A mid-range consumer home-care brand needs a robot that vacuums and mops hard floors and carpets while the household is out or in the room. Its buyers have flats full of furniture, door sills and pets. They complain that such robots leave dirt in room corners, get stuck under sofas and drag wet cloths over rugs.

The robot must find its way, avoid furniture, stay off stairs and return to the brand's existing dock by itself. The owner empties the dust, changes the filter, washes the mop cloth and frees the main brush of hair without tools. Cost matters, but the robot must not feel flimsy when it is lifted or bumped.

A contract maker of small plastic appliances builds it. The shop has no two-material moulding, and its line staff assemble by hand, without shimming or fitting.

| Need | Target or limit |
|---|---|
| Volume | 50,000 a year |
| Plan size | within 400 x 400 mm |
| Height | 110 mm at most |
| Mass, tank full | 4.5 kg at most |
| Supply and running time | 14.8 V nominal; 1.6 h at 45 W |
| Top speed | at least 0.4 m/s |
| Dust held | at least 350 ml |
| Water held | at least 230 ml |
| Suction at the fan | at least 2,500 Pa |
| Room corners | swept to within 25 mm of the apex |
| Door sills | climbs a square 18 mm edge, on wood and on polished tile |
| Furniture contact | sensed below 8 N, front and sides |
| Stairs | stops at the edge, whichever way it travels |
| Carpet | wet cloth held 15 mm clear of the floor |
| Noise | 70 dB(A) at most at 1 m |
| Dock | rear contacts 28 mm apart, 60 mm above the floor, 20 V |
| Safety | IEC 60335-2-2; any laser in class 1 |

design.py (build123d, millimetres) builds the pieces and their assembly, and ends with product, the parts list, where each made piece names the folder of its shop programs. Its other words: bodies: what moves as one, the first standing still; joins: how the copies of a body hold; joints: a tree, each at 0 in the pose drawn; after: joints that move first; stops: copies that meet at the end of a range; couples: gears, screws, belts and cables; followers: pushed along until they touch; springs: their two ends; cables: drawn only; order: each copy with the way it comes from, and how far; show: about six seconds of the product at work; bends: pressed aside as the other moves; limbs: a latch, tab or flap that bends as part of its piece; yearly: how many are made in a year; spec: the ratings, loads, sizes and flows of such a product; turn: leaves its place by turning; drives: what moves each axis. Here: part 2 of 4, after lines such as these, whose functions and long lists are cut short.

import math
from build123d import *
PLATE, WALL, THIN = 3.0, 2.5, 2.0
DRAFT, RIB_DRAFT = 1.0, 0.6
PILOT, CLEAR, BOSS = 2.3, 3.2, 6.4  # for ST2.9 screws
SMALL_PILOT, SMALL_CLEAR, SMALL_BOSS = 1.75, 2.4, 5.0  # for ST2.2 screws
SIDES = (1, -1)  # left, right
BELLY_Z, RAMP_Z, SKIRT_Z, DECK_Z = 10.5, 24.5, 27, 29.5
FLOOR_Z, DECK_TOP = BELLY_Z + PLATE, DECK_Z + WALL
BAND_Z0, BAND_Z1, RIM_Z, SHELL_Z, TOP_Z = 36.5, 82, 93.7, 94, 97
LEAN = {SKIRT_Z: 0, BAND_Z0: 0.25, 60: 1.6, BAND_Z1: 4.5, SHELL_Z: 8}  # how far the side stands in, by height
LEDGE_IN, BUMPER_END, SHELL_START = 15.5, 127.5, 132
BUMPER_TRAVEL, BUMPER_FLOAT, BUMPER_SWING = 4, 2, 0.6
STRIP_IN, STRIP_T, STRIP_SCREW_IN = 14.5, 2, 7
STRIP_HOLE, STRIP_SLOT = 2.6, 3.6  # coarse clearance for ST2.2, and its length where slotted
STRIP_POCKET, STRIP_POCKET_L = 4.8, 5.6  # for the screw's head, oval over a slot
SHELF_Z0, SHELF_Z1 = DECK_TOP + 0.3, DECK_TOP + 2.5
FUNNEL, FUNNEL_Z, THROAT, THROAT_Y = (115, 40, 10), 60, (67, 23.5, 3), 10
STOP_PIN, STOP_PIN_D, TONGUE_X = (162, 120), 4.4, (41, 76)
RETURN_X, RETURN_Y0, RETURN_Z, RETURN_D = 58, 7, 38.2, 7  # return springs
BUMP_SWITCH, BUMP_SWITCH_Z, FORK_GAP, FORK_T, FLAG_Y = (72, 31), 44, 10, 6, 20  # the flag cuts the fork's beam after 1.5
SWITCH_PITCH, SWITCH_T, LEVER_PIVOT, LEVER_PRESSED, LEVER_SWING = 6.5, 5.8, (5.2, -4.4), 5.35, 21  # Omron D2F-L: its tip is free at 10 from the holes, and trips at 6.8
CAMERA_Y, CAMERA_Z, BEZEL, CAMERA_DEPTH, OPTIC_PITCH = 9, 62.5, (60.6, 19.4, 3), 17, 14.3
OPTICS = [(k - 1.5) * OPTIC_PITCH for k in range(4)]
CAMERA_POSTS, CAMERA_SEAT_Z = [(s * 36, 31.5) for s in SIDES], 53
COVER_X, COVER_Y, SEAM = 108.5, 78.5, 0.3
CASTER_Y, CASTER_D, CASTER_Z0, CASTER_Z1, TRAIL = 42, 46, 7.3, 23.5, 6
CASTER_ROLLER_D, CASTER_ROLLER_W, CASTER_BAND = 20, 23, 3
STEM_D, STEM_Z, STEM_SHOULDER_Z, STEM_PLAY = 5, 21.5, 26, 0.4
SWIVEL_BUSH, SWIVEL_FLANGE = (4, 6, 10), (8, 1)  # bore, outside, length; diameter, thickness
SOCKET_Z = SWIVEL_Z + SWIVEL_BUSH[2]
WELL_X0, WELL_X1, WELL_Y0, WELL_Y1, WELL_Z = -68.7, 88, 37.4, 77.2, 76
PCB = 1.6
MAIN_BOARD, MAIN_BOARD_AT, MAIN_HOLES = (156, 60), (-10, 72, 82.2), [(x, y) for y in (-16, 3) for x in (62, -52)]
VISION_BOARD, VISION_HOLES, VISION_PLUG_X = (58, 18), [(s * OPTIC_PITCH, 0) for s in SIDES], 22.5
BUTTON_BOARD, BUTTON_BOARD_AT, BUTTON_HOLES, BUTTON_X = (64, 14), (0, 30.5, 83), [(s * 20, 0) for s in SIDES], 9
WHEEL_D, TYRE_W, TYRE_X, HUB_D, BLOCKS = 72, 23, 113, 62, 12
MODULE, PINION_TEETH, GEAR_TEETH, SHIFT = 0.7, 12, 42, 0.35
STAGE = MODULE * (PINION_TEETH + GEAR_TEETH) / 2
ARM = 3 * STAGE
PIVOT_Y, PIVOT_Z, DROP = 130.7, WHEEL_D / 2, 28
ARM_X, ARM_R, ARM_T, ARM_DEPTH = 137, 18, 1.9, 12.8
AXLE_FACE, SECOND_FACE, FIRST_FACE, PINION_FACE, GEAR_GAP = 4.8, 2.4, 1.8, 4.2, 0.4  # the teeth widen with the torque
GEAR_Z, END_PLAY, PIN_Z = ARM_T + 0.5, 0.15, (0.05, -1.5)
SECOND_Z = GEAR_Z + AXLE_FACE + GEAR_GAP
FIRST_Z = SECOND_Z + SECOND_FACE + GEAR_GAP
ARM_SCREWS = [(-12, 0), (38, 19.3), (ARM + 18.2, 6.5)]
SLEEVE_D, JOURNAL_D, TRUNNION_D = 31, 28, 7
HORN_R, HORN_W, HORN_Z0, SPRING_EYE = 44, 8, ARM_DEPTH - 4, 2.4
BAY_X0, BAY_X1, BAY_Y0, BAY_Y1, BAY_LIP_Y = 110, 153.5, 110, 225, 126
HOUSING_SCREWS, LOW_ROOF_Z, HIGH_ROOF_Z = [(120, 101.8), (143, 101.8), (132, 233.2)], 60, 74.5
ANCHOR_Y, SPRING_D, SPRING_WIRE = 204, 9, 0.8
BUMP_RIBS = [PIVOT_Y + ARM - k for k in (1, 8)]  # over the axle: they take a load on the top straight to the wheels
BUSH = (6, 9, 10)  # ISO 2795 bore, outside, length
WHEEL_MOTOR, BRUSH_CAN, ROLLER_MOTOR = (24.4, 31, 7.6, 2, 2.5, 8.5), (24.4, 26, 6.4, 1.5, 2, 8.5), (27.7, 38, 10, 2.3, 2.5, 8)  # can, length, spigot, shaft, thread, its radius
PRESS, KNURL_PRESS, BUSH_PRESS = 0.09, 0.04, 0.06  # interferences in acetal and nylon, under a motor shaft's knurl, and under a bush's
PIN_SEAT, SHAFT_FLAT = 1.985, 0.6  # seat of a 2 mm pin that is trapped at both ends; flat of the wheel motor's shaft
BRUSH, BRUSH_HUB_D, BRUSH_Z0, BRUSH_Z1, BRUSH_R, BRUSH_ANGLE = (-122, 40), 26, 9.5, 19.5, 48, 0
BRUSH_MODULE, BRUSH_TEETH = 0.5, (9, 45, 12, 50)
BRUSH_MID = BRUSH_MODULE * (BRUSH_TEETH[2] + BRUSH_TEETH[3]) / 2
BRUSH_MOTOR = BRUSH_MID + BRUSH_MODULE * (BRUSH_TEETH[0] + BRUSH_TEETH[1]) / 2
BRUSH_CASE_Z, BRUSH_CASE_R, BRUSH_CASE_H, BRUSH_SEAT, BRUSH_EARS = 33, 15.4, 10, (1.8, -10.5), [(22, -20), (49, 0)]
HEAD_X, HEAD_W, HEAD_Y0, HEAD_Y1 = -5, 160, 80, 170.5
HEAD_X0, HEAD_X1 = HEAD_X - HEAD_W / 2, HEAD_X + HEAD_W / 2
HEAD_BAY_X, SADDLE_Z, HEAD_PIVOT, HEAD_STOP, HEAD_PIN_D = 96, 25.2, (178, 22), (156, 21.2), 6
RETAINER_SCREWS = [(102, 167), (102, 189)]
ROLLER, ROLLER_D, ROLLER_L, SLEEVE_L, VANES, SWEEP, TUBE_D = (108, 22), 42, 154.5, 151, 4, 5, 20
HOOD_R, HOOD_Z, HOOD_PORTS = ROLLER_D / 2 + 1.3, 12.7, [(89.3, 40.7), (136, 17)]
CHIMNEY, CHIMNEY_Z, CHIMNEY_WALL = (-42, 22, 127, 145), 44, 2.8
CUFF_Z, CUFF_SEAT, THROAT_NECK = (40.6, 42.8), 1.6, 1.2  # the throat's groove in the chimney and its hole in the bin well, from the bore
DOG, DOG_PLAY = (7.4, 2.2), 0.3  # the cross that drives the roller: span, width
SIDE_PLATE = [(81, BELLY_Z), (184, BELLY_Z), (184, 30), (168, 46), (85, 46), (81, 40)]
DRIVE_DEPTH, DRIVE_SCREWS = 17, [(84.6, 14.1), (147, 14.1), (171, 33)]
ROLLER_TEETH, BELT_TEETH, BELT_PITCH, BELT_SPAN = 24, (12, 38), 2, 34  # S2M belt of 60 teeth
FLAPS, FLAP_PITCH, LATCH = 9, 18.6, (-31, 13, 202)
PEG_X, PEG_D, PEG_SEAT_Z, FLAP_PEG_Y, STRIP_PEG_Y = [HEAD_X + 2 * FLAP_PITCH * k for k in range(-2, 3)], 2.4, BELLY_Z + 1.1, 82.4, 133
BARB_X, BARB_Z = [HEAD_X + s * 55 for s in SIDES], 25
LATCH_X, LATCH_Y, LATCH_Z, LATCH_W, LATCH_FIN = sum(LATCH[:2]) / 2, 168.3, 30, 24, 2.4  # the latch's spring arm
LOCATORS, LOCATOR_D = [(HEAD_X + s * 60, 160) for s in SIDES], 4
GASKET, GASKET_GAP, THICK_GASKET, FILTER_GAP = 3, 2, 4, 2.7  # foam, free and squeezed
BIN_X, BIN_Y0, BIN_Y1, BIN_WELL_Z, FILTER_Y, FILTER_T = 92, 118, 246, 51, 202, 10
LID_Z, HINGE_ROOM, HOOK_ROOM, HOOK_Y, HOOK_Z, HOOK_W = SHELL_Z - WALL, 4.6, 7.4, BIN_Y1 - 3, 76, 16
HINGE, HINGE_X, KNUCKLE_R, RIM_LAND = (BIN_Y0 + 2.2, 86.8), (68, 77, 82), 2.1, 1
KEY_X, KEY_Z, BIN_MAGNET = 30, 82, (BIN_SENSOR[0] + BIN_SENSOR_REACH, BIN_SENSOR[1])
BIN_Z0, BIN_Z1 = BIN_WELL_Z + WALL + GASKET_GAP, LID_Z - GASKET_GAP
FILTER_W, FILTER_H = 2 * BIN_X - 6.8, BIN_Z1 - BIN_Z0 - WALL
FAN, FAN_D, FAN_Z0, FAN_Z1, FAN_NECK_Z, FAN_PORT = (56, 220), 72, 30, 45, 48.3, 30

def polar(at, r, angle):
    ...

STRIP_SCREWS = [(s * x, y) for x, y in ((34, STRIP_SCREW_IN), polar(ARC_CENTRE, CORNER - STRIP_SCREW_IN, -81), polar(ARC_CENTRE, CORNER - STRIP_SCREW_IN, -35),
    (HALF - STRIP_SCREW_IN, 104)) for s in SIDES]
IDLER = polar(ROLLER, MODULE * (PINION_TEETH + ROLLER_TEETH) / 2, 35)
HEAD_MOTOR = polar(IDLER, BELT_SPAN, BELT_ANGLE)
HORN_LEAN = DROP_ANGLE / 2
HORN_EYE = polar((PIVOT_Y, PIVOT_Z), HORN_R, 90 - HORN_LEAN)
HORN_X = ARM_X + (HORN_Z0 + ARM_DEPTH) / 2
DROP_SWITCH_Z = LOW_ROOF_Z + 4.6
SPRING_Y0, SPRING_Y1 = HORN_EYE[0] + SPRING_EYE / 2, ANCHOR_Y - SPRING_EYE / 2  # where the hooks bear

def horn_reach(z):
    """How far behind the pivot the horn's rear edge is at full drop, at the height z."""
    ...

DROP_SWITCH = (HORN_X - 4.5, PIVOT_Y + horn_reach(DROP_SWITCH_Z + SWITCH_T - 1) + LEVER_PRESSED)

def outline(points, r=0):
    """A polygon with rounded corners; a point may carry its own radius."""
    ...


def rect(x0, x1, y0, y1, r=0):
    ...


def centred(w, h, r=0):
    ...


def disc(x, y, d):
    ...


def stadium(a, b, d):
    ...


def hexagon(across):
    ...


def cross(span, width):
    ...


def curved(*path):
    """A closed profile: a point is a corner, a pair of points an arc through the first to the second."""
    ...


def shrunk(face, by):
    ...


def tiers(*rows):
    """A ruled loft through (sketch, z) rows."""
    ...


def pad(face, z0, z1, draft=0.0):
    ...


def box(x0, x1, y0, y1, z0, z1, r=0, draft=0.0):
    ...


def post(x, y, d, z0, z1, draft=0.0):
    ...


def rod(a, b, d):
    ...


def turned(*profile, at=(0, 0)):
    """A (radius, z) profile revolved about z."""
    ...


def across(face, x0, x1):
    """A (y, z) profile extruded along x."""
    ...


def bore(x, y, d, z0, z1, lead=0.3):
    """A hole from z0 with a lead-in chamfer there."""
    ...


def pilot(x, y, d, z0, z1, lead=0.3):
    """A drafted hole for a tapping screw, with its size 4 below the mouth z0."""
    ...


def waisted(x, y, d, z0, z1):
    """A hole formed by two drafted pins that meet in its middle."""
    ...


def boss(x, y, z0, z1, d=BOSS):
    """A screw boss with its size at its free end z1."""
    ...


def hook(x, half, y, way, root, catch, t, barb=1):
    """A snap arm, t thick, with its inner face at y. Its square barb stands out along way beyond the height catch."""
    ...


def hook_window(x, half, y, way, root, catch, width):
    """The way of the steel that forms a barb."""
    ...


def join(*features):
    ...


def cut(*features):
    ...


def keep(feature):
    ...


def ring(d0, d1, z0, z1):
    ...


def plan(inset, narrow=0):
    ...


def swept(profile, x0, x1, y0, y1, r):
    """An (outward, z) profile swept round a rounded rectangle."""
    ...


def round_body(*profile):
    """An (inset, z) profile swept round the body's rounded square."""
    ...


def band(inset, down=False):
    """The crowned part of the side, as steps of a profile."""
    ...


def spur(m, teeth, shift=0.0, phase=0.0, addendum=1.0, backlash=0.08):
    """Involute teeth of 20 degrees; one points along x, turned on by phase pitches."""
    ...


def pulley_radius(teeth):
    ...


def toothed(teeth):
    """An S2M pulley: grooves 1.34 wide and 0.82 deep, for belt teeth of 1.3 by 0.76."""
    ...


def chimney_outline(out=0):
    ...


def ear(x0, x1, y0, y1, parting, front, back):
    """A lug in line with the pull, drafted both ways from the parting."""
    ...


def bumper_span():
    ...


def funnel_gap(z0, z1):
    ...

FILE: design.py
def make_lower_rim():
    with BuildPart() as part:
        add(round_body((0, SKIRT_Z + 1.5), (LEAN[BAND_Z0] - 0.05, BAND_Z0), (2.8, BAND_Z0), (2.85, BAND_Z0 + 2), (4.1, BAND_Z0 + 2), (4.2, SHELF_Z1),
                       (7, SHELF_Z1), (7, SHELF_Z0), (WALL + 0.1, SHELF_Z0), (WALL, SKIRT_Z),
                       (1.5, SKIRT_Z), ((0.44, SKIRT_Z + 0.44), (0, SKIRT_Z + 1.5))))
        keep(bumper_span())
        cut(funnel_gap(BAND_Z0, 50))
        for s in SIDES:
            # slides on the chassis's tongues, seat of the return spring and the switch's flag
            join(box(s * (RETURN_X - 6), s * TONGUE_X[1], 5, 14, SHELF_Z0, SHELF_Z1), box(s * 161.5, s * 170, 112, BUMPER_END, SHELF_Z0, SHELF_Z1),
                 box(s * BUMP_SWITCH[0] - 1.2, s * BUMP_SWITCH[0] + 1.2, 8, FLAG_Y, SHELF_Z0, BUMP_SWITCH_Z + FORK_T, draft=RIB_DRAFT),
                 box(s * RETURN_X - 5.3, s * RETURN_X + 5.3, RETURN_Y0 - 1.8, RETURN_Y0, SHELF_Z1 - 1, RETURN_Z + 3.6, draft=RIB_DRAFT),
                 *[box(s * RETURN_X + k * 3.7, s * RETURN_X + k * 5.2, RETURN_Y0 - 1, 13.5, SHELF_Z1 - 1, RETURN_Z + 2.5, draft=RIB_DRAFT) for k in SIDES])
        join(*[post(x, y, SMALL_BOSS, SHELF_Z0, end, RIB_DRAFT) for x, y in STRIP_SCREWS for end in (SKIRT_Z + 3.6, BAND_Z0)])
        cut(*[pilot(x, y, SMALL_PILOT, SKIRT_Z + 3.6, BAND_Z0 + 1) for x, y in STRIP_SCREWS])
    return part.part


def funnel(t):
    """The recess round the camera, t deeper."""
    lean = (LEAN[BAND_Z1] - LEAN[BAND_Z0]) / (BAND_Z1 - BAND_Z0)
    mouth = Plane((0, 1.3 + t, FUNNEL_Z), x_dir=(1, 0, 0), z_dir=(0, -1, lean)) * centred(FUNNEL[0] + 3, FUNNEL[1] + 1.2, FUNNEL[2])
    end = Plane((0, THROAT_Y + 0.85 * t, CAMERA_Z), x_dir=(1, 0, 0), z_dir=(0, -1, 0)) * centred(THROAT[0] + 1.2 * t, THROAT[1] + 1.2 * t, THROAT[2] + 0.6 * t)
    return Solid.make_loft([mouth.outer_wire(), end.outer_wire()], ruled=True), Solid.extrude(end, (0, 3, 0))


def make_bumper_window():
    with BuildPart() as part:
        add(round_body(*band(0), *band(WALL, down=True)))
        keep(bumper_span())
        add(funnel(2.6)[0])
        cut(*funnel(0))
    return part.part


def make_upper_rim():
    lip, under = LEAN[BAND_Z1] + WALL + 0.1, RIM_Z - 2.2
    with BuildPart() as part:
        add(round_body((LEAN[BAND_Z1] - 0.05, BAND_Z1), (LEAN[SHELL_Z] - 0.6, RIM_Z - 1.1), ((LEAN[SHELL_Z] - 0.05, RIM_Z - 0.3), (LEAN[SHELL_Z] + 0.9, RIM_Z)),
                       (13, RIM_Z), (13, under), (LEAN[SHELL_Z] + 1.6, under),
                       (lip + 1.4, BAND_Z1 + 2), (lip + 1.3, BAND_Z1 - 2), (lip + 0.05, BAND_Z1 - 2), (lip, BAND_Z1)))
        keep(bumper_span())
        cut(funnel_gap(50, BAND_Z1))
    return part.part


def strip_slot(x, y, d, length):
    angle = math.degrees(math.atan2(y - STRIP_SCREW_IN, x))
    return stadium(*[polar((x, y), s * (length - d) / 2, angle) for s in SIDES], d)


def make_bumper_strip():
    top = SKIRT_Z + STRIP_T
    with BuildPart() as part:
        extrude(Pos(0, 0, SKIRT_Z) * plan(WALL + SEAM), STRIP_T)
        keep(bumper_span())
        cut(pad(plan(STRIP_IN, narrow=3), 0, 40), box(-62, 62, STRIP_IN - 1.5, 20, 0, 40), post(0, CASTER_Y, 62, 0, 40))
        for s in SIDES:
            cut(box(s * 150, s * 162, 68, 97, 0, 40, 3), box(s * 140, s * 153, 54, 60, 0, 40))
        cut(post(BRUSH[0], BRUSH[1] - BUMPER_TRAVEL, 19, 0, 40))
        join(*[post(x, y, 7.6, top - 1, SKIRT_Z + 3.6) for x, y in STRIP_SCREWS],
             *[post(s * STOP_PIN[0], STOP_PIN[1], STOP_PIN_D, top - 1, DECK_TOP - 0.1) for s in SIDES])
        # the two middle holes locate the strip; the others are slots that point at the middle, and take up the scatter of shrinkage
        for d, length, z0, z1 in ((STRIP_POCKET, STRIP_POCKET_L, SKIRT_Z - 1, top), (STRIP_HOLE, STRIP_SLOT, SKIRT_Z, 40)):
            cut(*[post(x, y, d, z0, z1) for x, y in STRIP_SCREWS[:2]], *[pad(strip_slot(x, y, d, length), z0, z1) for x, y in STRIP_SCREWS[2:]])
    return part.part


def make_return_spring():
    with BuildPart() as part:
        add(ring(RETURN_D - 1, RETURN_D, 0, WELL_Y0 - 2.4 - RETURN_Y0))
    return part.part


# Camera. Its pieces lie with the glass at z = 0, y up and z forward.
def make_camera_bezel():
    with BuildPart() as part:
        extrude(centred(*BEZEL), -3)
        fillet(part.edges().group_by(Axis.Z)[-1], 0.6)
        cut(pad(shrunk(centred(*BEZEL), 1.2), -4, 1))
    return part.part


def make_camera_housing():
    w, h, seat = BEZEL[0] / 2, BEZEL[1] / 2, CAMERA_SEAT_Z - CAMERA_Z
    with BuildPart() as part:
        join(box(-w, w, -h, h, -CAMERA_DEPTH, -3, BEZEL[2], DRAFT), pad(shrunk(centred(*BEZEL), 1.3), -3, -1.3))
        cut(box(-w + 1.8, w - 1.8, -h + 1.8, h - 1.8, -CAMERA_DEPTH, -3.6, 1.2, DRAFT))
        join(*[boss(x, y, -3, -CAMERA_DEPTH, 4.4) for x, y in VISION_HOLES])
        for x, y in CAMERA_POSTS:
            join(*ear(math.copysign(w - 0.5, x), x + math.copysign(4.5, x), seat, seat + WALL, -CAMERA_DEPTH, -9, CAMERA_Y - y - 3.3))
            join(box(math.copysign(w - 1.7, x), math.copysign(w, x), seat + 0.1, seat + WALL + 1, -CAMERA_DEPTH, -9, draft=DRAFT))
            cut(rod((x, seat - 1, CAMERA_Y - y), (x, seat + 4, CAMERA_Y - y), CLEAR))
        cut(*[pilot(x, y, SMALL_PILOT, -CAMERA_DEPTH, -4) for x, y in VISION_HOLES], post(OPTICS[0], 0, 9.2, -4, 0), post(OPTICS[1], 0, 5.6, -4, 0),
            post(OPTICS[3], 0, 5.6, -4, 0), Pos(OPTICS[2], 0) * pad(centred(4.8, 4.8, 0.8), -4, 0))
    return part.part


def bare_board(size, holes):
    with BuildPart() as part:
        extrude(centred(*size, 2), PCB)
        cut(*[post(x, y, SMALL_CLEAR, 0, PCB) for x, y in holes])
    return part.part


def make_main_board():
    return bare_board(MAIN_BOARD, MAIN_HOLES)


def make_vision_board():
    return bare_board(VISION_BOARD, VISION_HOLES)


def make_button_board():
    return bare_board(BUTTON_BOARD, BUTTON_HOLES)


# Wheel modules
def arm_outline(inset=0):
    return stadium((0, 0), (ARM, 0), 2 * (ARM_R - inset))


def make_left_arm_case():
    journal = BAY_X0 + 0.6 - ARM_X
    w, r, eye = HORN_W / 2, 2.6, polar((0, 0), HORN_R, 90 + HORN_LEAN)
    # the horn is notched under its eye, where the spring's end swings
    horn = curved((-w, 12), (w, 12), (w, HORN_R - 8.4), (-0.4, HORN_R - 5.5), (-0.4, HORN_R - r), (0, HORN_R - r), ((r, HORN_R), (0, HORN_R + r)),
                  (r - w, HORN_R + r), (polar((r - w, HORN_R), r, 135), (-w, HORN_R)))
    with BuildPart() as part:
        join(pad(arm_outline(), ARM_DEPTH, 0, RIB_DRAFT), *[post(x, y, SMALL_BOSS + 0.6, ARM_DEPTH, 0, RIB_DRAFT) for x, y in ARM_SCREWS[1:]],
             pad(Rot(0, 0, HORN_LEAN) * horn, ARM_DEPTH, HORN_Z0, RIB_DRAFT),
             *[box(x - 3, x + 3, -ARM_R - 0.7, -ARM_R + 1, ARM_DEPTH, 5, draft=DRAFT) for x in (20, 42)])
        cut(pad(arm_outline(ARM_T), ARM_DEPTH, ARM_T, RIB_DRAFT))
        # motor sleeve with the inner journal, and the boss of the axle's bush
        join(post(0, 0, SLEEVE_D, 0, journal, RIB_DRAFT), post(0, 0, JOURNAL_D, journal, journal - 4.2, RIB_DRAFT),
             post(ARM, 0, 13.4, 0, GEAR_Z - 0.3 - BUSH[2], RIB_DRAFT))
        join(boss(*ARM_SCREWS[0], 1, ARM_DEPTH, SMALL_BOSS), post(STAGE, 0, 6, 1, SECOND_Z - END_PLAY, RIB_DRAFT), post(STAGE - 1.2, 0, 7, 0, PIN_Z[0] - 0.8),
             post(2 * STAGE, 0, 5.4, PIN_Z[1] - 1.2, GEAR_Z - END_PLAY))
        cut(post(0, 0, 24.6, 0, journal - 5, -RIB_DRAFT), post(0, 0, 7.8, -1, 3), *[post(0, s * 8.5, 2.7, -1, 3) for s in SIDES],
            bore(ARM, 0, BUSH[1] - BUSH_PRESS, ARM_T, -12), post(*eye, SPRING_EYE, 0, 20))
        cut(*[pilot(x, y, SMALL_PILOT, ARM_DEPTH, ARM_T) for x, y in ARM_SCREWS], bore(STAGE, 0, PIN_SEAT, SECOND_Z - END_PLAY, PIN_Z[0]),
            bore(2 * STAGE, 0, PIN_SEAT, GEAR_Z - END_PLAY, PIN_Z[1]))
    return part.part


def make_left_arm_cover():
    face = ARM_DEPTH + ARM_T
    with BuildPart() as part:
        join(pad(arm_outline(), ARM_DEPTH, face), *[post(x, y, SMALL_BOSS + 0.6, ARM_DEPTH, face - 0.6) for x, y in ARM_SCREWS[1:]])
        join(post(0, 0, 12, face, BAY_X1 - 0.2 - ARM_X), post(0, 0, TRUNNION_D, face, BAY_X1 + 3.2 - ARM_X, RIB_DRAFT))
        join(post(2 * STAGE, 0, 6, ARM_DEPTH, SECOND_Z + SECOND_FACE + END_PLAY, RIB_DRAFT), post(ARM, 0, 8.6, ARM_DEPTH, FIRST_Z, RIB_DRAFT),
             post(STAGE, 0, 6, ARM_DEPTH, FIRST_Z + FIRST_FACE + END_PLAY))
        cut(post(0, 0, 3.6, ARM_DEPTH, 25, -RIB_DRAFT), *[post(x, y, SMALL_CLEAR, 0, 25) for x, y in ARM_SCREWS],
            *[post(x, y, 4.6, face - 0.6, 25) for x, y in ARM_SCREWS],
            bore(STAGE, 0, 2.05, FIRST_Z + FIRST_FACE + END_PLAY, PIN_Z[0] + 14.05),
            bore(2 * STAGE, 0, 2.05, SECOND_Z + SECOND_FACE + END_PLAY, PIN_Z[1] + 14.05), bore(ARM, 0, 5.2, FIRST_Z, ARM_DEPTH + 0.7))
    return part.part


def mirrored(shape, plane):
    with BuildPart() as part:
        add(shape)
        mirror(about=plane, mode=Mode.REPLACE)
    return part.part


def make_right_arm_case():
    return mirrored(make_left_arm_case(), Plane.XY)


def make_right_arm_cover():
    return mirrored(make_left_arm_cover(), Plane.XY)


def make_wheel_pinion():  # the flat drives it, and retaining compound takes up its play
    with BuildPart() as part:
        extrude(spur(MODULE, PINION_TEETH, SHIFT, addendum=0.9), PINION_FACE)
        cut(post(0, 0, WHEEL_MOTOR[3] + 0.04, 0, 5) & box(-2, SHAFT_FLAT + 0.02, -2, 2, 0, 5))
    return part.part


def compound_gear(pinion, wheel):
    with BuildPart() as part:
        extrude(spur(MODULE, PINION_TEETH, SHIFT, addendum=0.9), pinion)
        extrude(Pos(0, 0, pinion) * spur(MODULE, GEAR_TEETH, -SHIFT, 0.5), wheel)
        cut(post(0, 0, 2.1, 0, pinion + wheel))
    return part.part


def make_first_gear():
    return compound_gear(FIRST_Z - SECOND_Z, FIRST_FACE)


def make_second_gear():
    return compound_gear(SECOND_Z - GEAR_Z, SECOND_FACE)


def make_axle_gear():
    with BuildPart() as part:
        extrude(spur(MODULE, GEAR_TEETH, -SHIFT, 0.5), AXLE_FACE)
        cut(ring(9.5, 23, 2.2, 9), bore(0, 0, 4.94, 0, AXLE_FACE))
    return part.part


AXLE_HEAD_Z = TYRE_X + 3.7 - ARM_X
HUB_END_Z = GEAR_Z - 0.5 - BUSH[2]
AXLE_PROFILE = [(0, AXLE_HEAD_Z - 1.8), (4, AXLE_HEAD_Z - 1.8), (4.3, AXLE_HEAD_Z - 1.5), (4.3, AXLE_HEAD_Z), (2.98, AXLE_HEAD_Z), (2.98, GEAR_Z - 0.3),
                (2.5, GEAR_Z), (2.5, ARM_DEPTH - 0.1), (2.1, ARM_DEPTH + 0.3), (0, ARM_DEPTH + 0.3)]


def make_axle():
    with BuildPart() as part:
        add(turned(*AXLE_PROFILE))
    return part.part


def make_wheel_hub():
    z0, z1, r = TYRE_X - ARM_X, TYRE_X + TYRE_W - ARM_X, HUB_D / 2
    with BuildPart() as part:
        add(turned((0, AXLE_HEAD_Z), (4.6, AXLE_HEAD_Z), (4.6, z0 + 1.7), (r - 4, z0 + 1.7), (r - 4, z0), (r - 0.25, z0), (r, z1), (r - 1.8, z1),
                   (r - 2.3, z0 + 4), (9.6, z0 + 4), (9.4, z1 - 3), (7.9, z1 - 3), (7.6, z0 + 5.6),
                   (5.3, z0 + 5.6), (5.1, HUB_END_Z), (0, HUB_END_Z)))
        cut(waisted(0, 0, 5.87, AXLE_HEAD_Z, HUB_END_Z))
        join(*[Rot(0, 0, 60 * k) * box(9, r - 1.5, -0.8, 0.8, z0 + 3, z1 - 8, draft=RIB_DRAFT) for k in range(6)])
        join(*[Rot(0, 0, 30 * k + 15) * box(r - 1, r + 0.5, -0.8, 0.8, z1, z0 + 3, draft=RIB_DRAFT) for k in range(12)])  # ribs that bite into the tyre
    return part.part


def make_hub_cap():
    z0 = TYRE_X - ARM_X
    with BuildPart() as part:
        add(turned((0, z0 + 0.1), (HUB_D / 2 - 5, z0 + 0.1), (HUB_D / 2 - 4.1, z0 + 0.6), (HUB_D / 2 - 4.1, z0 + 1.7), (0, z0 + 1.7)))
    return part.part


def tyre_groove():
    mid = TYRE_X - ARM_X + TYRE_W / 2
    return ring(WHEEL_D - 2, 2 * WHEEL_D + 40, mid - 0.7, mid + 0.7)


def make_tyre():
    z0, z1, r, tread = TYRE_X - ARM_X, TYRE_X + TYRE_W - ARM_X, HUB_D / 2, WHEEL_D / 2
    mid = (z0 + z1) / 2
    with BuildPart() as part:
        add(turned((r - 0.95, z0), (tread - 1.4, z0), (tread - 0.15, z0 + 1.2), (tread, mid), (tread - 0.15, z1 - 1.2), (tread - 1.4, z1), (r - 0.7, z1)))  # stretched onto the hub
        cut(tyre_groove())
        for end in (z0 - 1, z1 + 1):  # the gaps run right across, so that a sill's edge drops in and a block hooks it
            cut(*[Rot(0, 0, (k + 0.5) * 360 / BLOCKS) * box(tread - 2.5, tread + 1, -3, 3, mid, end, draft=-RIB_DRAFT) for k in range(BLOCKS)])
    return part.part


def make_left_wheel_housing():
    roof = LOW_ROOF_Z + 2.2
    room = lambda t: [box(BAY_X0 - t, BAY_X1 + t, BAY_Y0 - t, BAY_Y1 + t, PIVOT_Z, LOW_ROOF_Z + t, 0.8 + t, RIB_DRAFT),
                      box(BAY_X0 + 0.3 - t, ARM_X + 1 + t, 156 - t, BAY_Y1 - 0.3 + t, LOW_ROOF_Z - 1, HIGH_ROOF_Z + t, 1 + t, DRAFT)]
    reach, top = horn_reach(roof), HORN_EYE[1] + 1.2
    switch = [(DROP_SWITCH[0] + k * SWITCH_PITCH / 2, DROP_SWITCH[1]) for k in SIDES]
    with BuildPart() as part:
        join(*room(2.2), *[pad(stadium((x, y), (x, y + math.copysign(5, PIVOT_Y - y)), 9), PIVOT_Z, PIVOT_Z + WALL) for x, y in HOUSING_SCREWS])
        cut(*room(0))
        # the ribs that the arm rides on, and the spring's anchor; the rear end of the horn's slot stops the drop
        join(*[box(ARM_X + 1.5, BAY_X1 + 1, y - 1.1, y + 1.1, LOW_ROOF_Z + 1, PIVOT_Z + ARM_R, draft=RIB_DRAFT) for y in BUMP_RIBS],
             box(HORN_X - 2.9, HORN_X + 2.9, ANCHOR_Y + 2.8, ANCHOR_Y + 5.8, roof - 1, top, draft=RIB_DRAFT),
             box(HORN_X - 1, HORN_X + 1, ANCHOR_Y + 4, ANCHOR_Y + 14, roof - 1, top - 1, draft=RIB_DRAFT),
             box(HORN_X - 2.7, HORN_X + 2.7, ANCHOR_Y - 3, ANCHOR_Y + 4, top - 2.4, top), *[boss(x, y, roof - 1, DROP_SWITCH_Z, 4.4) for x, y in switch])
        cut(anchor_window(), post(HORN_X, ANCHOR_Y, SPRING_EYE, top - 3, top))
        cut(box(HORN_X - 2.8, HORN_X + 2.8, PIVOT_Y - reach - 1.5, PIVOT_Y + reach, LOW_ROOF_Z - 1, roof + 1), *[post(x, y, CLEAR, 0, 40) for x, y in HOUSING_SCREWS],
            *[pilot(x, y, 1.5, DROP_SWITCH_Z, LOW_ROOF_Z - 1) for x, y in switch])
        cut(*housing_seats())
    return part.part


def anchor_window(s=1):
    """The way of the steel under the spring's anchor."""
    return box(s * (HORN_X - 3), s * (HORN_X + 3), ANCHOR_Y - 3.3, ANCHOR_Y + 3.1, HORN_EYE[1] - 1.2, LOW_ROOF_Z, draft=-RIB_DRAFT)


def housing_seats(s=1):
    """Half bearings that open as wide as the horn leans."""
    pivot, lean = (PIVOT_Y, PIVOT_Z), HORN_LEAN + 1
    foot = lambda r, k: (PIVOT_Y + k * r / math.cos(math.radians(lean)), PIVOT_Z)
    seat = lambda r: curved(foot(r, 1), polar(pivot, r, lean), (polar(pivot, r, 90), polar(pivot, r, 180 - lean)), foot(r, -1))
    return [across(seat(d / 2 + 0.2), s * x0, s * x1) for x0, x1, d in ((BAY_X0 - 4, BAY_X0 + 1, JOURNAL_D), (BAY_X1 - 1, BAY_X1 + 4, TRUNNION_D))]


def make_right_wheel_housing():
    return mirrored(make_left_wheel_housing(), Plane.YZ)


def make_wheel_spring():  # hooked into the eyes of horn and anchor; 7.5 N at the tyre, which carries 12.5 N, so that the rated pull leaves the arm on its stop
    with BuildPart() as part:
        add(ring(SPRING_D - 2 * SPRING_WIRE, SPRING_D, 0, SPRING_Y1 - SPRING_Y0))
    return part.part


# Caster
def make_caster_body():
    r, w, axle = CASTER_D / 2, CASTER_ROLLER_W / 2 + 0.6, CASTER_ROLLER_D / 2
    nose = lambda t: across(curved((-r - 1 + t, 22 + t), ((-13 + 0.6 * t, 11.3 + 0.8 * t), (-1, CASTER_Z0 + t)), (r + 1, CASTER_Z0 + t), (r + 1, 30),
        (-r - 1 + t, 30)), -r - 1, r + 1)
    chamber = lambda t: box(-w - t, w + t, TRAIL - axle - 0.9 - t, TRAIL + axle + 0.9 + t, CASTER_Z0 - 1, STEM_Z + t, 1 + t, RIB_DRAFT)
    with BuildPart() as room:
        add(post(0, 0, CASTER_D - 3.6, CASTER_Z1, 0, DRAFT))
        keep(nose(1.9))
        cut(chamber(1.8), box(-r, r, TRAIL - 3, TRAIL + 3, 0, axle + 3, draft=DRAFT))
    with BuildPart() as part:
        add(post(0, 0, CASTER_D, CASTER_Z1, 0, DRAFT))
        keep(nose(0))
        cut(room.part, chamber(0))
        add(boss(0, 0, STEM_Z, STEM_SHOULDER_Z, 8.8))
        cut(bore(0, 0, STEM_D - 0.05, STEM_Z, 30), rod((-r, TRAIL, axle), (r, TRAIL, axle), 3 - PRESS), post(0, 0, 8.6, STEM_Z, 0, -DRAFT),
            box(-w - 5, w + 5, TRAIL - 0.6, TRAIL + 0.6, 0, axle))
    return part.part


def make_caster_roller():
    w, r, band = CASTER_ROLLER_W / 2, CASTER_ROLLER_D / 2, CASTER_BAND / 2
    with BuildPart() as part:
        add(turned((0, -w), (3.2, -w), (3.4, -1), (5.7, -1), (5.9, -w), (r - 2.6, -w), ((r - 0.85, -w / 2), (r - 0.3, -band)), (r - 0.03, -band), (r, 0),
                   (r - 0.03, band), (r - 0.3, band), ((r - 0.85, w / 2), (r - 2.6, w)), (5.9, w), (5.7, 1), (3.4, 1), (3.2, w), (0, w)))
        cut(waisted(0, 0, 3.2, -w, w))
    return part.part


STEM_GROOVE, STEM_R, CLIP_GROOVE = SOCKET_Z + STEM_PLAY, SWIVEL_BUSH[0] / 2 - 0.02, (3.2, 0.65)
STEM_PROFILE = [(0, STEM_Z - 1.3), (3.2, STEM_Z - 1.3), (3.6, STEM_Z - 0.9), (3.6, STEM_Z), (STEM_D / 2, STEM_Z), (STEM_D / 2, STEM_SHOULDER_Z - 0.5),
                (STEM_R, STEM_SHOULDER_Z), (STEM_R, STEM_GROOVE + 1.35), (STEM_R - 0.3, STEM_GROOVE + 1.65), (0, STEM_GROOVE + 1.65)]


def make_caster_stem():  # the groove takes a DIN 6799 clip of 3.2
    with BuildPart() as part:
        add(turned(*STEM_PROFILE))
        cut(ring(CLIP_GROOVE[0], 6, STEM_GROOVE, STEM_GROOVE + CLIP_GROOVE[1]))
    return part.part


# Side brush. The case lies with x toward the motor, its floor at z = 0.
def brush_outline(inset=0):
    return stadium((0, 0), (BRUSH_MOTOR, 0), 2 * (BRUSH_CASE_R - inset))


def brush_lugs(z0, z1):
    return [pad(stadium(at, (min(at[0], BRUSH_MOTOR + 10), at[1] / 2), 8), z0, z1) for at in BRUSH_EARS]

def make_brush_case():
    top, shoulder = BRUSH_SEAT[0], 2 - BUSH[2]
    with BuildPart() as part:
        join(pad(brush_outline(), BRUSH_CASE_H, 0, DRAFT), *brush_lugs(BRUSH_CASE_H - WALL, BRUSH_CASE_H), post(0, 0, 12.2, 0, BRUSH_SEAT[1], RIB_DRAFT))
        cut(pad(brush_outline(1.8), BRUSH_CASE_H, 1.8, DRAFT), *[post(x, y, CLEAR, 0, 20) for x, y in BRUSH_EARS])
        join(post(BRUSH_MID, 0, 5, 0, -4.2, DRAFT), post(BRUSH_MID, 0, 5, 1, 2.2 - END_PLAY))
        # six straight ribs in the drafted seat grip the bush along its length
        cut(post(0, 0, BUSH[1] + 0.5, top, shoulder, RIB_DRAFT))
        join(*[Rot(0, 0, 60 * k + 30) * box(4, 5.2, -0.4, 0.4, shoulder, top - 0.6, draft=RIB_DRAFT) for k in range(6)])
        cut(bore(0, 0, BUSH[1] - BUSH_PRESS, top - 0.6, shoulder, 0.15), post(0, 0, 7, 0, BRUSH_SEAT[1]), bore(BRUSH_MID, 0, PIN_SEAT, 2.2 - END_PLAY, -3))
    return part.part


def make_brush_lid():
    with BuildPart() as part:
        join(pad(brush_outline(), BRUSH_CASE_H, BRUSH_CASE_H + THIN), *brush_lugs(BRUSH_CASE_H, BRUSH_CASE_H + THIN),
             post(0, 0, 6.4, BRUSH_CASE_H, BRUSH_CASE_H - 2.15), post(BRUSH_MID, 0, 5, BRUSH_CASE_H, 9.6 + END_PLAY))
        cut(*[post(x, y, CLEAR, 0, 20) for x, y in BRUSH_EARS], post(BRUSH_MOTOR, 0, 6.6, 0, 20), *[post(BRUSH_MOTOR, s * 8.5, 2.2, 0, 20) for s in SIDES],
            bore(BRUSH_MID, 0, 2.05, 9.6 + END_PLAY, 11.05), post(0, 0, 3.4, 0, BRUSH_CASE_H))
    return part.part


def make_brush_pinion():
    with BuildPart() as part:
        extrude(spur(BRUSH_MODULE, BRUSH_TEETH[0], 0.45, 0.5, 0.8, 0.05), 3.4)
        cut(post(0, 0, BRUSH_CAN[3] - KNURL_PRESS, 0, 5))
    return part.part


def make_brush_gear():
    with BuildPart() as part:
        extrude(spur(BRUSH_MODULE, BRUSH_TEETH[2], SHIFT, 0, 0.85, 0.05), 4.2)
        extrude(Pos(0, 0, 4.2) * spur(BRUSH_MODULE, BRUSH_TEETH[1], -0.45, 0.5), 3.2)
        cut(ring(6, 18, 6, 9), post(0, 0, 2.1, 0, 9))
    return part.part


BRUSH_POST_Z0, BRUSH_POST_Z1 = BRUSH_Z0 + 4.5 - BRUSH_CASE_Z, BRUSH_Z1 + 0.5 - BRUSH_CASE_Z


def make_brush_shaft():
    with BuildPart() as part:
        extrude(Pos(0, 0, 2.2) * spur(BRUSH_MODULE, BRUSH_TEETH[3], -SHIFT, 0.5), 3.5)
        cut(ring(6.2, 20, 4.1, 9))
        join(post(0, 0, 6.2, 5, BRUSH_CASE_H - 2.3), post(0, 0, 5.98, 3, BRUSH_POST_Z1, 0.55), pad(Rot(0, 0, BRUSH_ANGLE - 90) * hexagon(4.85), BRUSH_POST_Z1, BRUSH_POST_Z0, 0.55))
        cut(pilot(0, 0, SMALL_PILOT, BRUSH_POST_Z0, -10, 0.2), post(0, 0, 2.6, -10, 10, -RIB_DRAFT))
    return part.part


BRISTLE_ROOT = (18, 7.5)
BRUSH_ARM = [(7, 13.8, 7, 7), (12.4, 12.2, 6.4, 10), (14, 8.8, 5.6, 7.4), (*BRISTLE_ROOT, 5.6, 5)]  # radius, height, width, depth


def make_brush_hub():
    r, floor = BRUSH_HUB_D / 2, BRUSH_POST_Z0 + BRUSH_CASE_Z
    section = lambda x, z, w, h: (Plane.YZ.offset(x) * Pos(0, z) * centred(w, h, min(w, h) / 2 - 0.4)).outer_wire()
    with BuildPart() as part:
        add(turned((0, BRUSH_Z0), (5.5, BRUSH_Z0), ((10.7, BRUSH_Z0 + 3.4), (r, BRUSH_Z1 - 0.8)), (r, BRUSH_Z1), (0, BRUSH_Z1)))
        add(Solid.make_loft([section(*row) for row in BRUSH_ARM], ruled=True))
        cut(turned((5, floor - 0.5), (6.5, floor - 0.5), (9.4, floor + 1.5), (10.8, BRUSH_Z1), (4.8, BRUSH_Z1)), pad(hexagon(4.9), floor, BRUSH_Z1),
            post(0, 0, 6, floor - THIN, 0, -DRAFT), post(0, 0, SMALL_CLEAR, 0, 20))
        cut(rod((BRISTLE_ROOT[0] - 4, 0, BRISTLE_ROOT[1]), (BRISTLE_ROOT[0] + 1, 0, BRISTLE_ROOT[1]), 3))
    return part.part


def die_cut(face, t, *holes):
    with BuildPart() as part:
        extrude(face, t)
        if holes:
            cut(*[pad(hole, 0, t) for hole in holes])
    return part.part


def make_brush_seal():
    return die_cut(disc(0, 0, 12), 2, disc(0, 0, 6))


# Cleaning head
def hood_profile(t, z0):
    (y, z), r = ROLLER, HOOD_R + t
    flare = (z - z0) * 0.02
    return curved((y - r - flare, z0), (y - r, z), ((y, z + r), (y + r, z)), (y + r + flare, z0))


def cuff_groove():
    return pad(chimney_outline(CHIMNEY_WALL + 0.2), *CUFF_Z) - pad(chimney_outline(CUFF_SEAT), *CUFF_Z)


def make_head_hood():
    with BuildPart() as part:
        join(across(hood_profile(THIN, HOOD_Z), HEAD_X0, HEAD_X1), box(HEAD_X0, HEAD_X1, ROLLER[0], HEAD_Y1 - 2.5, HOOD_Z, HOOD_Z + THIN),
             pad(chimney_outline(CHIMNEY_WALL), CHIMNEY_Z, HOOD_Z, -RIB_DRAFT))
        cut(cuff_groove(), box(LATCH_X - LATCH_W / 2 - 0.6, LATCH_X + LATCH_W / 2 + 0.6, LATCH_Y - 3.7, HEAD_Y1, HOOD_Z, HOOD_Z + THIN),
            *[bore(x, y, LOCATOR_D + 0.2, HOOD_Z, HOOD_Z + THIN) for x, y in LOCATORS])
        # catches of the cover, and the side plates' screw ports
        for s in SIDES:
            outer = LATCH_X + s * (LATCH_W / 2 + 3.4)
            join(box(LATCH_X + s * (LATCH_FIN / 2 + 0.4), outer - s * 0.5, LATCH_Y + 0.05, LATCH_Y + 2.5, HOOD_Z, LATCH_Z - 0.1, draft=RIB_DRAFT),
                 box(outer - s * 2.4, outer, LATCH_Y - 9, LATCH_Y + 2.7, HOOD_Z, LATCH_Z - 1, draft=RIB_DRAFT))
        join(*[box(x - 6, x + 6, HEAD_Y0 + 2.3, HEAD_Y0 + 5, HOOD_Z, BARB_Z, draft=RIB_DRAFT) for x in BARB_X])
        for y, z in HOOD_PORTS:
            port = curved((y - 2.6, max(z - 9, HOOD_Z)), (y - 2.5, z), ((y, z + 2.5), (y + 2.5, z)), (y + 2.6, max(z - 9, HOOD_Z)))
            join(across(port, HEAD_X0, HEAD_X0 + 9), across(port, HEAD_X1 - 9, HEAD_X1))
        cut(across(hood_profile(0, HOOD_Z), HEAD_X0, HEAD_X1), box(*CHIMNEY, CHIMNEY_Z, HOOD_Z, 3, -RIB_DRAFT), *hood_pilots(HEAD_X0, 1),
            *hood_pilots(HEAD_X1, -1))
    return part.part


def hood_pilots(x, way):
    return [rod((x - way, y, z), (x + way * 7, y, z), SMALL_PILOT) for y, z in HOOD_PORTS]


def head_pins(z0, z1):
    return [post(*HEAD_PIVOT, HEAD_PIN_D, z0, z1, RIB_DRAFT), post(*HEAD_STOP, HEAD_PIN_D - 0.9, z0, z1, RIB_DRAFT)]


def make_drive_case():  # the motor's spigot sets the belt's span
    with BuildPart() as part:
        add(pad(outline(SIDE_PLATE, 3), DRIVE_DEPTH, 0, RIB_DRAFT))
        cut(pad(shrunk(outline(SIDE_PLATE, 3), 1.7), DRIVE_DEPTH, 2.2, RIB_DRAFT))
        join(post(*ROLLER, 14.6, 1, 6, DRAFT), post(*IDLER, 6, 1, 5.7, DRAFT), *[boss(x, y, 1, DRIVE_DEPTH, SMALL_BOSS) for x, y in DRIVE_SCREWS])
        cut(waisted(*ROLLER, 10.94, 0, 6), bore(*IDLER, PIN_SEAT, 5.7, 1), bore(*HEAD_MOTOR, ROLLER_MOTOR[2] + 0.05, 0, 3),
            *[post(HEAD_MOTOR[0] + s * ROLLER_MOTOR[5], HEAD_MOTOR[1], 2.7, 0, 3) for s in SIDES],
            *[post(x, y, SMALL_CLEAR, 0, 3) for x, y in HOOD_PORTS], *[pilot(x, y, SMALL_PILOT, DRIVE_DEPTH, 2.2) for x, y in DRIVE_SCREWS])
    return part.part


def make_drive_cover():
    face, end = DRIVE_DEPTH + 1.8, HEAD_BAY_X + 3.2 - HEAD_X1
    with BuildPart() as part:
        extrude(Pos(0, 0, DRIVE_DEPTH) * outline(SIDE_PLATE, 3), 1.8)
        join(*head_pins(face, end), post(*HEAD_PIVOT, 9, face, HEAD_BAY_X - 0.2 - HEAD_X1), post(*polar(ROLLER, 4, 215), 2.8, DRIVE_DEPTH, 11.3, DRAFT),
             post(*IDLER, 5, face, face + 1.2))
        cut(*[post(x, y, SMALL_CLEAR, 0, 30) for x, y in DRIVE_SCREWS], bore(*IDLER, 2.05, DRIVE_DEPTH, 19.05),
            post(*HEAD_PIVOT, 2.8, DRIVE_DEPTH, 30, RIB_DRAFT), post(*HEAD_STOP, 2.1, DRIVE_DEPTH, 30, RIB_DRAFT))
    return part.part


CAP_W = 14


def cap_outline(w, bottom):
    return curved((ROLLER[0] - w / 2, bottom), (ROLLER[0] + w / 2, bottom), (ROLLER[0] + w / 2, ROLLER[1]),
                  ((ROLLER[0], ROLLER[1] + w / 2), (ROLLER[0] - w / 2, ROLLER[1])))


def make_idle_plate():
    plate = outline([(y, max(z, HOOD_Z)) for y, z in SIDE_PLATE], 3)
    depth, end = -HEAD_BAY_X + 2 - HEAD_X0, -HEAD_BAY_X - 3.2 - HEAD_X0
    with BuildPart() as room:
        add(pad(shrunk(plate, 1.8), depth, -2.2, RIB_DRAFT))
        cut(pad(cap_outline(CAP_W + 4.2, 0), 0, depth, RIB_DRAFT), post(*HEAD_PIVOT, 9, 0, depth - 1, RIB_DRAFT))
    with BuildPart() as part:
        add(pad(plate, 0, depth, RIB_DRAFT))
        cut(room.part, pad(cap_outline(CAP_W + 0.3, 0), 0, depth, -RIB_DRAFT))
        join(post(*HEAD_PIVOT, 8.6, depth + 1, -HEAD_BAY_X + 0.2 - HEAD_X0), *head_pins(depth, end), boss(*HEAD_STOP, -1, depth, HEAD_PIN_D - 0.9))
        cut(*[post(x, y, SMALL_CLEAR, 0, -3) for x, y in HOOD_PORTS], post(*HEAD_PIVOT, 3, 0, -20, RIB_DRAFT), post(*HEAD_PIVOT, 5, 0, depth + 1, DRAFT),
            post(*HEAD_STOP, 2.3, 0, -20, RIB_DRAFT))
    return part.part


# x, half width, inner face, way, height of the catch, thickness, barb, width of the window under it: two hooks in front, and the latch
BARBS = [*[(x, 4, HEAD_Y0 + 2, 1, BARB_Z + 0.1, 1.25, 1.4, 1.8) for x in BARB_X], (LATCH_X, LATCH_W / 2, LATCH_Y, 1, LATCH_Z, 1.5, 1.7, 4.5)]


def barb_windows():
    return [hook_window(x, half, y, way, BELLY_Z, catch, width) for x, half, y, way, catch, _, _, width in BARBS]


def tube_relief():
    return rod((HEAD_X0, *ROLLER), (HEAD_X1, *ROLLER), TUBE_D + 0.8)


def make_head_cover():
    top = HOOD_Z - 0.2
    with BuildPart() as part:
        extrude(Pos(0, 0, BELLY_Z) * rect(-HEAD_BAY_X + 1.5, HEAD_X1 - SEAM, HEAD_Y0, HEAD_Y1, 1.5), top - BELLY_Z)
        # The ribbed tab hangs by a fin on the top of the latch's arm: 6 N on it swings the barb, 1.7 deep, off its catch.
        add(box(LATCH[0], LATCH[1], LATCH_Y + 4.4, LATCH[2], BELLY_Z, top, 2))
        join(*[box(x - 0.8, x + 0.8, HEAD_Y1 + 5, LATCH[2] - 3, BELLY_Z + 1, BELLY_Z - 1, 0.5) for x in range(LATCH[0] + 4, LATCH[1] - 2, 4)])
        fin = outline([(LATCH_Y - 0.8, LATCH_Z), (LATCH_Y + 4.45, LATCH_Z), (LATCH_Y + 4.45, top - 1), (LATCH[2] - 12, top - 1), (LATCH_Y + 7, LATCH_Z + 2.9),
                       (LATCH_Y - 0.8, LATCH_Z + 2.9)])
        add(across(fin, HEAD_X0, HEAD_X1) & box(LATCH_X - LATCH_FIN / 2, LATCH_X + LATCH_FIN / 2, HEAD_Y0, LATCH[2], top - 1, LATCH_Z + 4, draft=RIB_DRAFT))
        join(*[hook(x, half, y, way, top - 1, catch, t, barb) for x, half, y, way, catch, t, barb, _ in BARBS],
             *[post(x, y, LOCATOR_D, top - 1, HOOD_Z + THIN + 1, DRAFT) for x, y in LOCATORS])
        cut(box(HEAD_X0 + 2, HEAD_X1 - 4.7, ROLLER[0] - 19.7, ROLLER[0] + 19.7, 0, 20, 1), tube_relief(), *barb_windows(),
            *[post(x, y, d, z, 20) for x in PEG_X for y in (FLAP_PEG_Y, STRIP_PEG_Y) for d, z in ((PEG_D, 0), (PEG_D + 0.8, PEG_SEAT_Z))])
    return part.part


FLAP_ROOT, FLAP_TIP = (HEAD_Y0 - 0.2, HEAD_Y0 + 4.8), (89.2, 3.8)


def pegs(y):
    """Rubber studs that are pulled through the head cover."""
    r, top = PEG_D / 2, HOOD_Z - 0.2
    return [turned((0, BELLY_Z - 1), (r, BELLY_Z - 1), (r, PEG_SEAT_Z), (r + 0.35, PEG_SEAT_Z), (r + 0.35, PEG_SEAT_Z + 0.3), (r, top), (0, top), at=(x, y))
            for x in PEG_X]


def make_flap():
    (y, z), (front, rear), root = FLAP_TIP, FLAP_ROOT, BELLY_Z - 1.3
    with BuildPart() as part:
        add(across(curved((front, BELLY_Z), (front + 0.5, root), ((82.8, 6.2), (y, z)), (y + 0.3, z + 1.4), ((84, 7.3), (front + 2.5, root)), (rear, root),
                          (rear, BELLY_Z)), HEAD_X0 - 1, HEAD_X1 + 1))
        cut(*[Pos(HEAD_X + (k - FLAPS / 2) * FLAP_PITCH, 0) * box(-0.5, 0.5, 70, 100, 0, root + 0.1) for k in range(1, FLAPS)])
        join(*pegs(FLAP_PEG_Y))
    return part.part


STRIP_TIP = (125.5, 0.9)


def make_floor_strip():
    y, z = STRIP_TIP
    with BuildPart() as part:
        add(across(outline([(y, z + 0.6), (y + 1.3, z), (y + 5.2, 8.8), (136, 8.8), (136, BELLY_Z), (y + 3.8, BELLY_Z)]), HEAD_X0 - 1, HEAD_X1 + 1))
        join(*pegs(STRIP_PEG_Y))
    return part.part


def make_roller_sleeve():
    """Chevron vanes that sweep toward the middle, and discs that keep hair off the core."""
    core, r, mid = TUBE_D / 2 + 1.8, ROLLER_D / 2, SLEEVE_L / 2
    chevron = lambda t: outline([(-SWEEP - t, 0), (-SWEEP + t, 0), (SWEEP + t, mid), (-SWEEP + t, SLEEVE_L), (-SWEEP - t, SLEEVE_L), (SWEEP - t, mid)])
    vane = Solid.make_loft([(Plane.YZ.offset(x) * chevron(t)).outer_wire() for x, t in ((core - 4, 1.1), (r, 0.7))], ruled=True)
    with BuildPart() as part:
        join(post(0, 0, 2 * core, 0, SLEEVE_L), *[Rot(0, 0, 360 * k / VANES) * vane for k in range(VANES)])
        keep(post(0, 0, ROLLER_D - 0.2, 0, SLEEVE_L))
        join(*[turned((0, z - 0.9), (r - 2.5, z - 0.55), (r - 2.5, z + 0.55), (0, z + 0.9)) for z in (mid + 17.6 * (k - 3.5) for k in range(8))])
        cut(post(0, 0, TUBE_D - 0.5, 0, SLEEVE_L))  # stretched onto the tube
    return part.part


def make_roller_tube():
    with BuildPart() as part:
        add(ring(TUBE_D - 2, TUBE_D, 0, ROLLER_L))
    return part.part


def roller_plug(hub):
    r = TUBE_D / 2 - 1.04
    return turned((0, 0), (5.5, 0), (TUBE_D / 2, 0.7), (TUBE_D / 2, 1.5), (r, 1.5), (r, 4.5), (r - 0.5, 9), (r - 1.7, 9), (r - 1.9, 2), (hub / 2 + 0.2, 2),
                  (hub / 2, 10), (0, 10))


def make_drive_plug():
    with BuildPart() as part:
        add(roller_plug(11))
        cut(pad(cross(DOG[0] + DOG_PLAY, DOG[1] + DOG_PLAY), 0, 10, -RIB_DRAFT))
    return part.part


def make_idle_plug():
    with BuildPart() as part:
        add(roller_plug(7))
        add(post(0, 0, 5, 0, -1))
        cut(bore(0, 0, 3 - PRESS, -1, 8.8, 0.2))
    return part.part


def make_end_cap():  # its seat takes a 623 bearing
    with BuildPart() as part:
        join(pad(cap_outline(CAP_W, HOOD_Z), 0, -7, RIB_DRAFT), pad(cap_outline(CAP_W + 4, HOOD_Z), 1.2, 0, RIB_DRAFT))
        cut(post(*ROLLER, 10.02, 1.2, -3.5, 0.55), post(*ROLLER, 7.5, 0, -5.5, DRAFT))
    return part.part


def make_roller_gear():  # its cross tapers, so that the roller can tilt on it
    with BuildPart() as part:
        extrude(Pos(0, 0, 6.3) * spur(MODULE, ROLLER_TEETH, -SHIFT, 0.5), 4.7)
        join(post(0, 0, 7.97, 7, -0.3, 0.55), tiers(*[(cross(DOG[0] - less, DOG[1] - less), z) for less, z in ((0, -0.3), (0.06, -3.1), (1.1, -6.7))]))
        cut(post(0, 0, 4.2, 11, 1.7, DRAFT))
    return part.part


def make_pulley_gear():
    with BuildPart() as part:
        extrude(Pos(0, 0, 6) * spur(MODULE, PINION_TEETH, SHIFT, addendum=0.9), 5.3)
        join(post(0, 0, 2 * pulley_radius(BELT_TEETH[1]) + 2, 11.3, 12.2), pad(toothed(BELT_TEETH[1]), 12.2, 16.7))
        cut(turned((3.1, 13.3), (9.2, 13.3), (9.3, 17), (3, 17)), post(0, 0, 2.1, 0, 17))
    return part.part


def make_motor_pulley():
    with BuildPart() as part:
        extrude(toothed(BELT_TEETH[0]), 5)
        cut(post(0, 0, ROLLER_MOTOR[3] - KNURL_PRESS, 0, 5))
    return part.part


def make_head_retainer():  # symmetric, so that it serves both sides
    with BuildPart() as part:
        extrude(rect(-5.6, 3.6, -16, 16, 2), WALL)
        cut(*[post(0, y - HEAD_PIVOT[0], CLEAR, 0, WALL) for _, y in RETAINER_SCREWS])
    return part.part


FOLD_Z, FOLD_OUT = (CHIMNEY_Z + BIN_WELL_Z) / 2, 8
THROAT_FOOT, THROAT_LIP = (CUFF_SEAT - 0.25, CUFF_Z[0] + 0.1), (3, BIN_Z0 + 0.6)
THROAT_INSIDE = [THROAT_LIP, (0.2, BIN_WELL_Z + WALL + 0.7), (0.2, BIN_WELL_Z - 0.6), (FOLD_OUT - 1.5, FOLD_Z), (CHIMNEY_WALL + 0.1, CHIMNEY_Z + 0.9),
                 (CHIMNEY_WALL + 0.1, CUFF_Z[1]), (THROAT_FOOT[0], CUFF_Z[1]), THROAT_FOOT]


def make_throat():
    """Its cuff lies in the chimney's groove. Its neck is buttoned through the floor of the open bin well, where its lip seals on the bin; the fold takes the head's float."""
    neck, floor = THROAT_NECK + 0.1, BIN_WELL_Z + WALL
    outside = [(2.9, THROAT_FOOT[1]), (3.9, CUFF_Z[1] - 0.6), (3.9, CHIMNEY_Z + 0.4), (FOLD_OUT, FOLD_Z - 0.3), (FOLD_OUT, FOLD_Z + 0.3), (2.8, BIN_WELL_Z - 0.8),
               (2.8, BIN_WELL_Z), (neck, BIN_WELL_Z), (neck, floor), (2.8, floor), (2.8, floor + 0.8), (neck + 0.3, floor + 0.8), (THROAT_LIP[0] + 0.4, THROAT_LIP[1] - 0.5)]
    with BuildPart() as part:
        add(swept(curved(*outside, *THROAT_INSIDE), *CHIMNEY, 3))
    return part.part


# Bin, duct, tank and mop
def bin_rim(t):
    return rect(-BIN_X + t, BIN_X - t, BIN_Y0 + HINGE_ROOM + t, BIN_Y1 - HOOK_ROOM - t, 7.5 - t)


def hinge_hole(s, x, d):
    return rod((s * x, *HINGE), (s * 2 * BIN_X, *HINGE), d)


def knuckle(profile, x0, x1, top):
    return across(profile, -BIN_X, BIN_X) & box(x0, x1, BIN_Y0 - 5, BIN_Y0 + 10, top, HOOK_Z, draft=RIB_DRAFT)


def make_bin():
    x0, x1, y0, y1 = CHIMNEY
    (y, z), r, floor, behind = HINGE, KNUCKLE_R, BIN_Z0 + WALL, FILTER_Y + FILTER_T + FILTER_GAP
    lug = curved((y - r - 0.05, BIN_Z1), (y - r, z), (polar(HINGE, r, 225), (y, z - r)), (y + 4, z - r), (y + 4, BIN_Z1))
    with BuildPart() as part:
        # hinge knuckles in front, and three fins behind that the latch catches under
        join(pad(bin_rim(0), BIN_Z1, BIN_Z0, DRAFT), *[knuckle(lug, s * HINGE_X[0], s * (HINGE_X[1] - 0.2), BIN_Z1) for s in SIDES],
             *[box(x - 0.9, x + 0.9, BIN_Y1 - HOOK_ROOM - 1, HOOK_Y - 0.1, BIN_Z1, HOOK_Z, draft=RIB_DRAFT) for x in (2 - HOOK_W / 2, 0, HOOK_W / 2 - 2)])
        cut(pad(bin_rim(WALL), BIN_Z1, floor, DRAFT), pad(bin_rim(RIM_LAND), BIN_Z1, BIN_Z1 - 1.2, DRAFT), *[hinge_hole(s, HINGE_X[0], 2 - KNURL_PRESS) for s in SIDES])
        # inlet pipe, pocket of the magnet, and the ribs that the filter drops between
        join(box(x0 - 2.4, x1 + 2.4, y0 - 2.4, y1 + 2.4, BIN_Z0 + 1, BIN_Z0 + 23, 5, RIB_DRAFT), post(*BIN_MAGNET, 10, BIN_Z0 + 1, BIN_Z0 + 3 + THIN, DRAFT))
        for y, t in ((FILTER_Y - 1.6, 1.6), (behind, WALL)):
            join(*[box(s * (BIN_X - 8), s * (BIN_X - 0.7), y, y + t, floor - 1, BIN_Z1, draft=0.5) for s in SIDES],
                 box(-BIN_X + 6, BIN_X - 6, y, y + t, floor - 1, floor + 2.8))
        cut(box(x0, x1, y0, y1, BIN_Z0 + 23, BIN_Z0, 3, -RIB_DRAFT), post(*FAN, FAN_PORT, BIN_Z0, floor) & box(0, BIN_X, behind + WALL + 0.3, BIN_Y1, 0, floor),
            post(*BIN_MAGNET, 6.1, BIN_Z0, BIN_Z0 + 3))
        # the ledge that the inlet flap sticks to, sloped underneath so that dirt slides past
        mouth = BIN_Z0 + 23
        add(across(outline([(y0 - 1, mouth), (y0 + 3.5, mouth), (y0 + 3.5, mouth - 1.2), (y0 - 1, mouth - 3.5)]), x0 - 1, x1 + 1))
    return part.part


def lid_window():
    return hook_window(0, HOOK_W / 2, HOOK_Y, -1, SHELL_Z, HOOK_Z, 1.95)


def make_bin_lid():
    """Once the bin is lifted out, 8 N of one finger on the latch's tab lets the lid swing open on its two pins."""
    (y, z), r = HINGE, KNUCKLE_R
    grip = lambda s, t: box(s * 22 - 14 - t, s * 22 + 14 + t, 158 - t, 184 + t, SHELL_Z, LID_Z - 8 - t, 8 + t, 5)
    lug = curved((y - r - 0.06, LID_Z), (y - r, z), ((y, z - r), (y + r, z)), (y + r + 0.06, LID_Z))
    with BuildPart() as part:
        extrude(Pos(0, 0, LID_Z) * rect(-BIN_X, BIN_X, BIN_Y0, BIN_Y1, 7.5), WALL)
        join(*[grip(s, WALL) for s in SIDES], *[knuckle(lug, s * HINGE_X[1], s * HINGE_X[2], LID_Z) for s in SIDES])
        # the latch with its tab, and beside it the skirt that stiffens the free edge
        join(hook(0, HOOK_W / 2, HOOK_Y, -1, LID_Z + 1, HOOK_Z, 1.7, 1.5), box(0.2 - HOOK_W / 2, HOOK_W / 2 - 0.2, HOOK_Y + 0.1, HOOK_Y + 1.65, HOOK_Z - 3, HOOK_Z - 13, draft=0.55),
             *[box(s * (HOOK_W / 2 + 3), s * HINGE_X[2], HOOK_Y, HOOK_Y + 1.8, LID_Z + 1, LID_Z - 7, draft=DRAFT) for s in SIDES])
        join(*[box(s * (BIN_X - 6.2), s * (BIN_X - 4.2), 160, 180, LID_Z + 1, BIN_Z1 - 3, draft=DRAFT) for s in SIDES])  # tabs that centre it
        wedge = outline([(FILTER_Y - 2, LID_Z + 1), (FILTER_Y + 0.1, LID_Z + 1), (FILTER_Y - 0.05, BIN_Z1 - 1.5), (FILTER_Y - 1, BIN_Z1 - 3.5),
                         (FILTER_Y - 1.9, BIN_Z1 - 3.5)])
        join(*[across(wedge, x - 3, x + 3) & box(x - 3, x + 3, BIN_Y0, BIN_Y1, LID_Z + 1, BIN_Z0, draft=DRAFT) for x in (-70, 0, 70)])  # they press the filter's top onto its gasket
        cut(*[grip(s, 0) for s in SIDES], lid_window(), *[hinge_hole(s, HINGE_X[1], 2.1) for s in SIDES])
    return part.part


def make_lid_gasket():
    """Its bar seals the filter's upper edge. The rim's narrow land squeezes it with 25 N at the latch."""
    w, y0, y1 = BIN_X - 4, BIN_Y0 + HINGE_ROOM + 4, BIN_Y1 - HOOK_ROOM - 4
    return die_cut(bin_rim(0), GASKET, rect(-w, w, y0, FILTER_Y + FILTER_T - 2, 3.5), rect(-w, w, FILTER_Y + FILTER_T + 4, y1, 3.5))


def make_filter_gasket():
    return die_cut(centred(FILTER_W, FILTER_H, 1), THICK_GASKET, centred(FILTER_W - 10, FILTER_H - 7, 1))


def make_filler_gasket():
    return die_cut(disc(0, 0, 34), GASKET, disc(0, 0, 22.4))


def make_outlet_gasket():
    return die_cut(disc(0, 0, FAN_PORT + 6), GASKET, disc(0, 0, FAN_PORT))


def make_fan_gasket():
    return die_cut(disc(0, 0, FAN_PORT + 16), THICK_GASKET, disc(0, 0, FAN_PORT + 2))


def make_battery_pad():
    return die_cut(centred(26, 26, 3), 4)
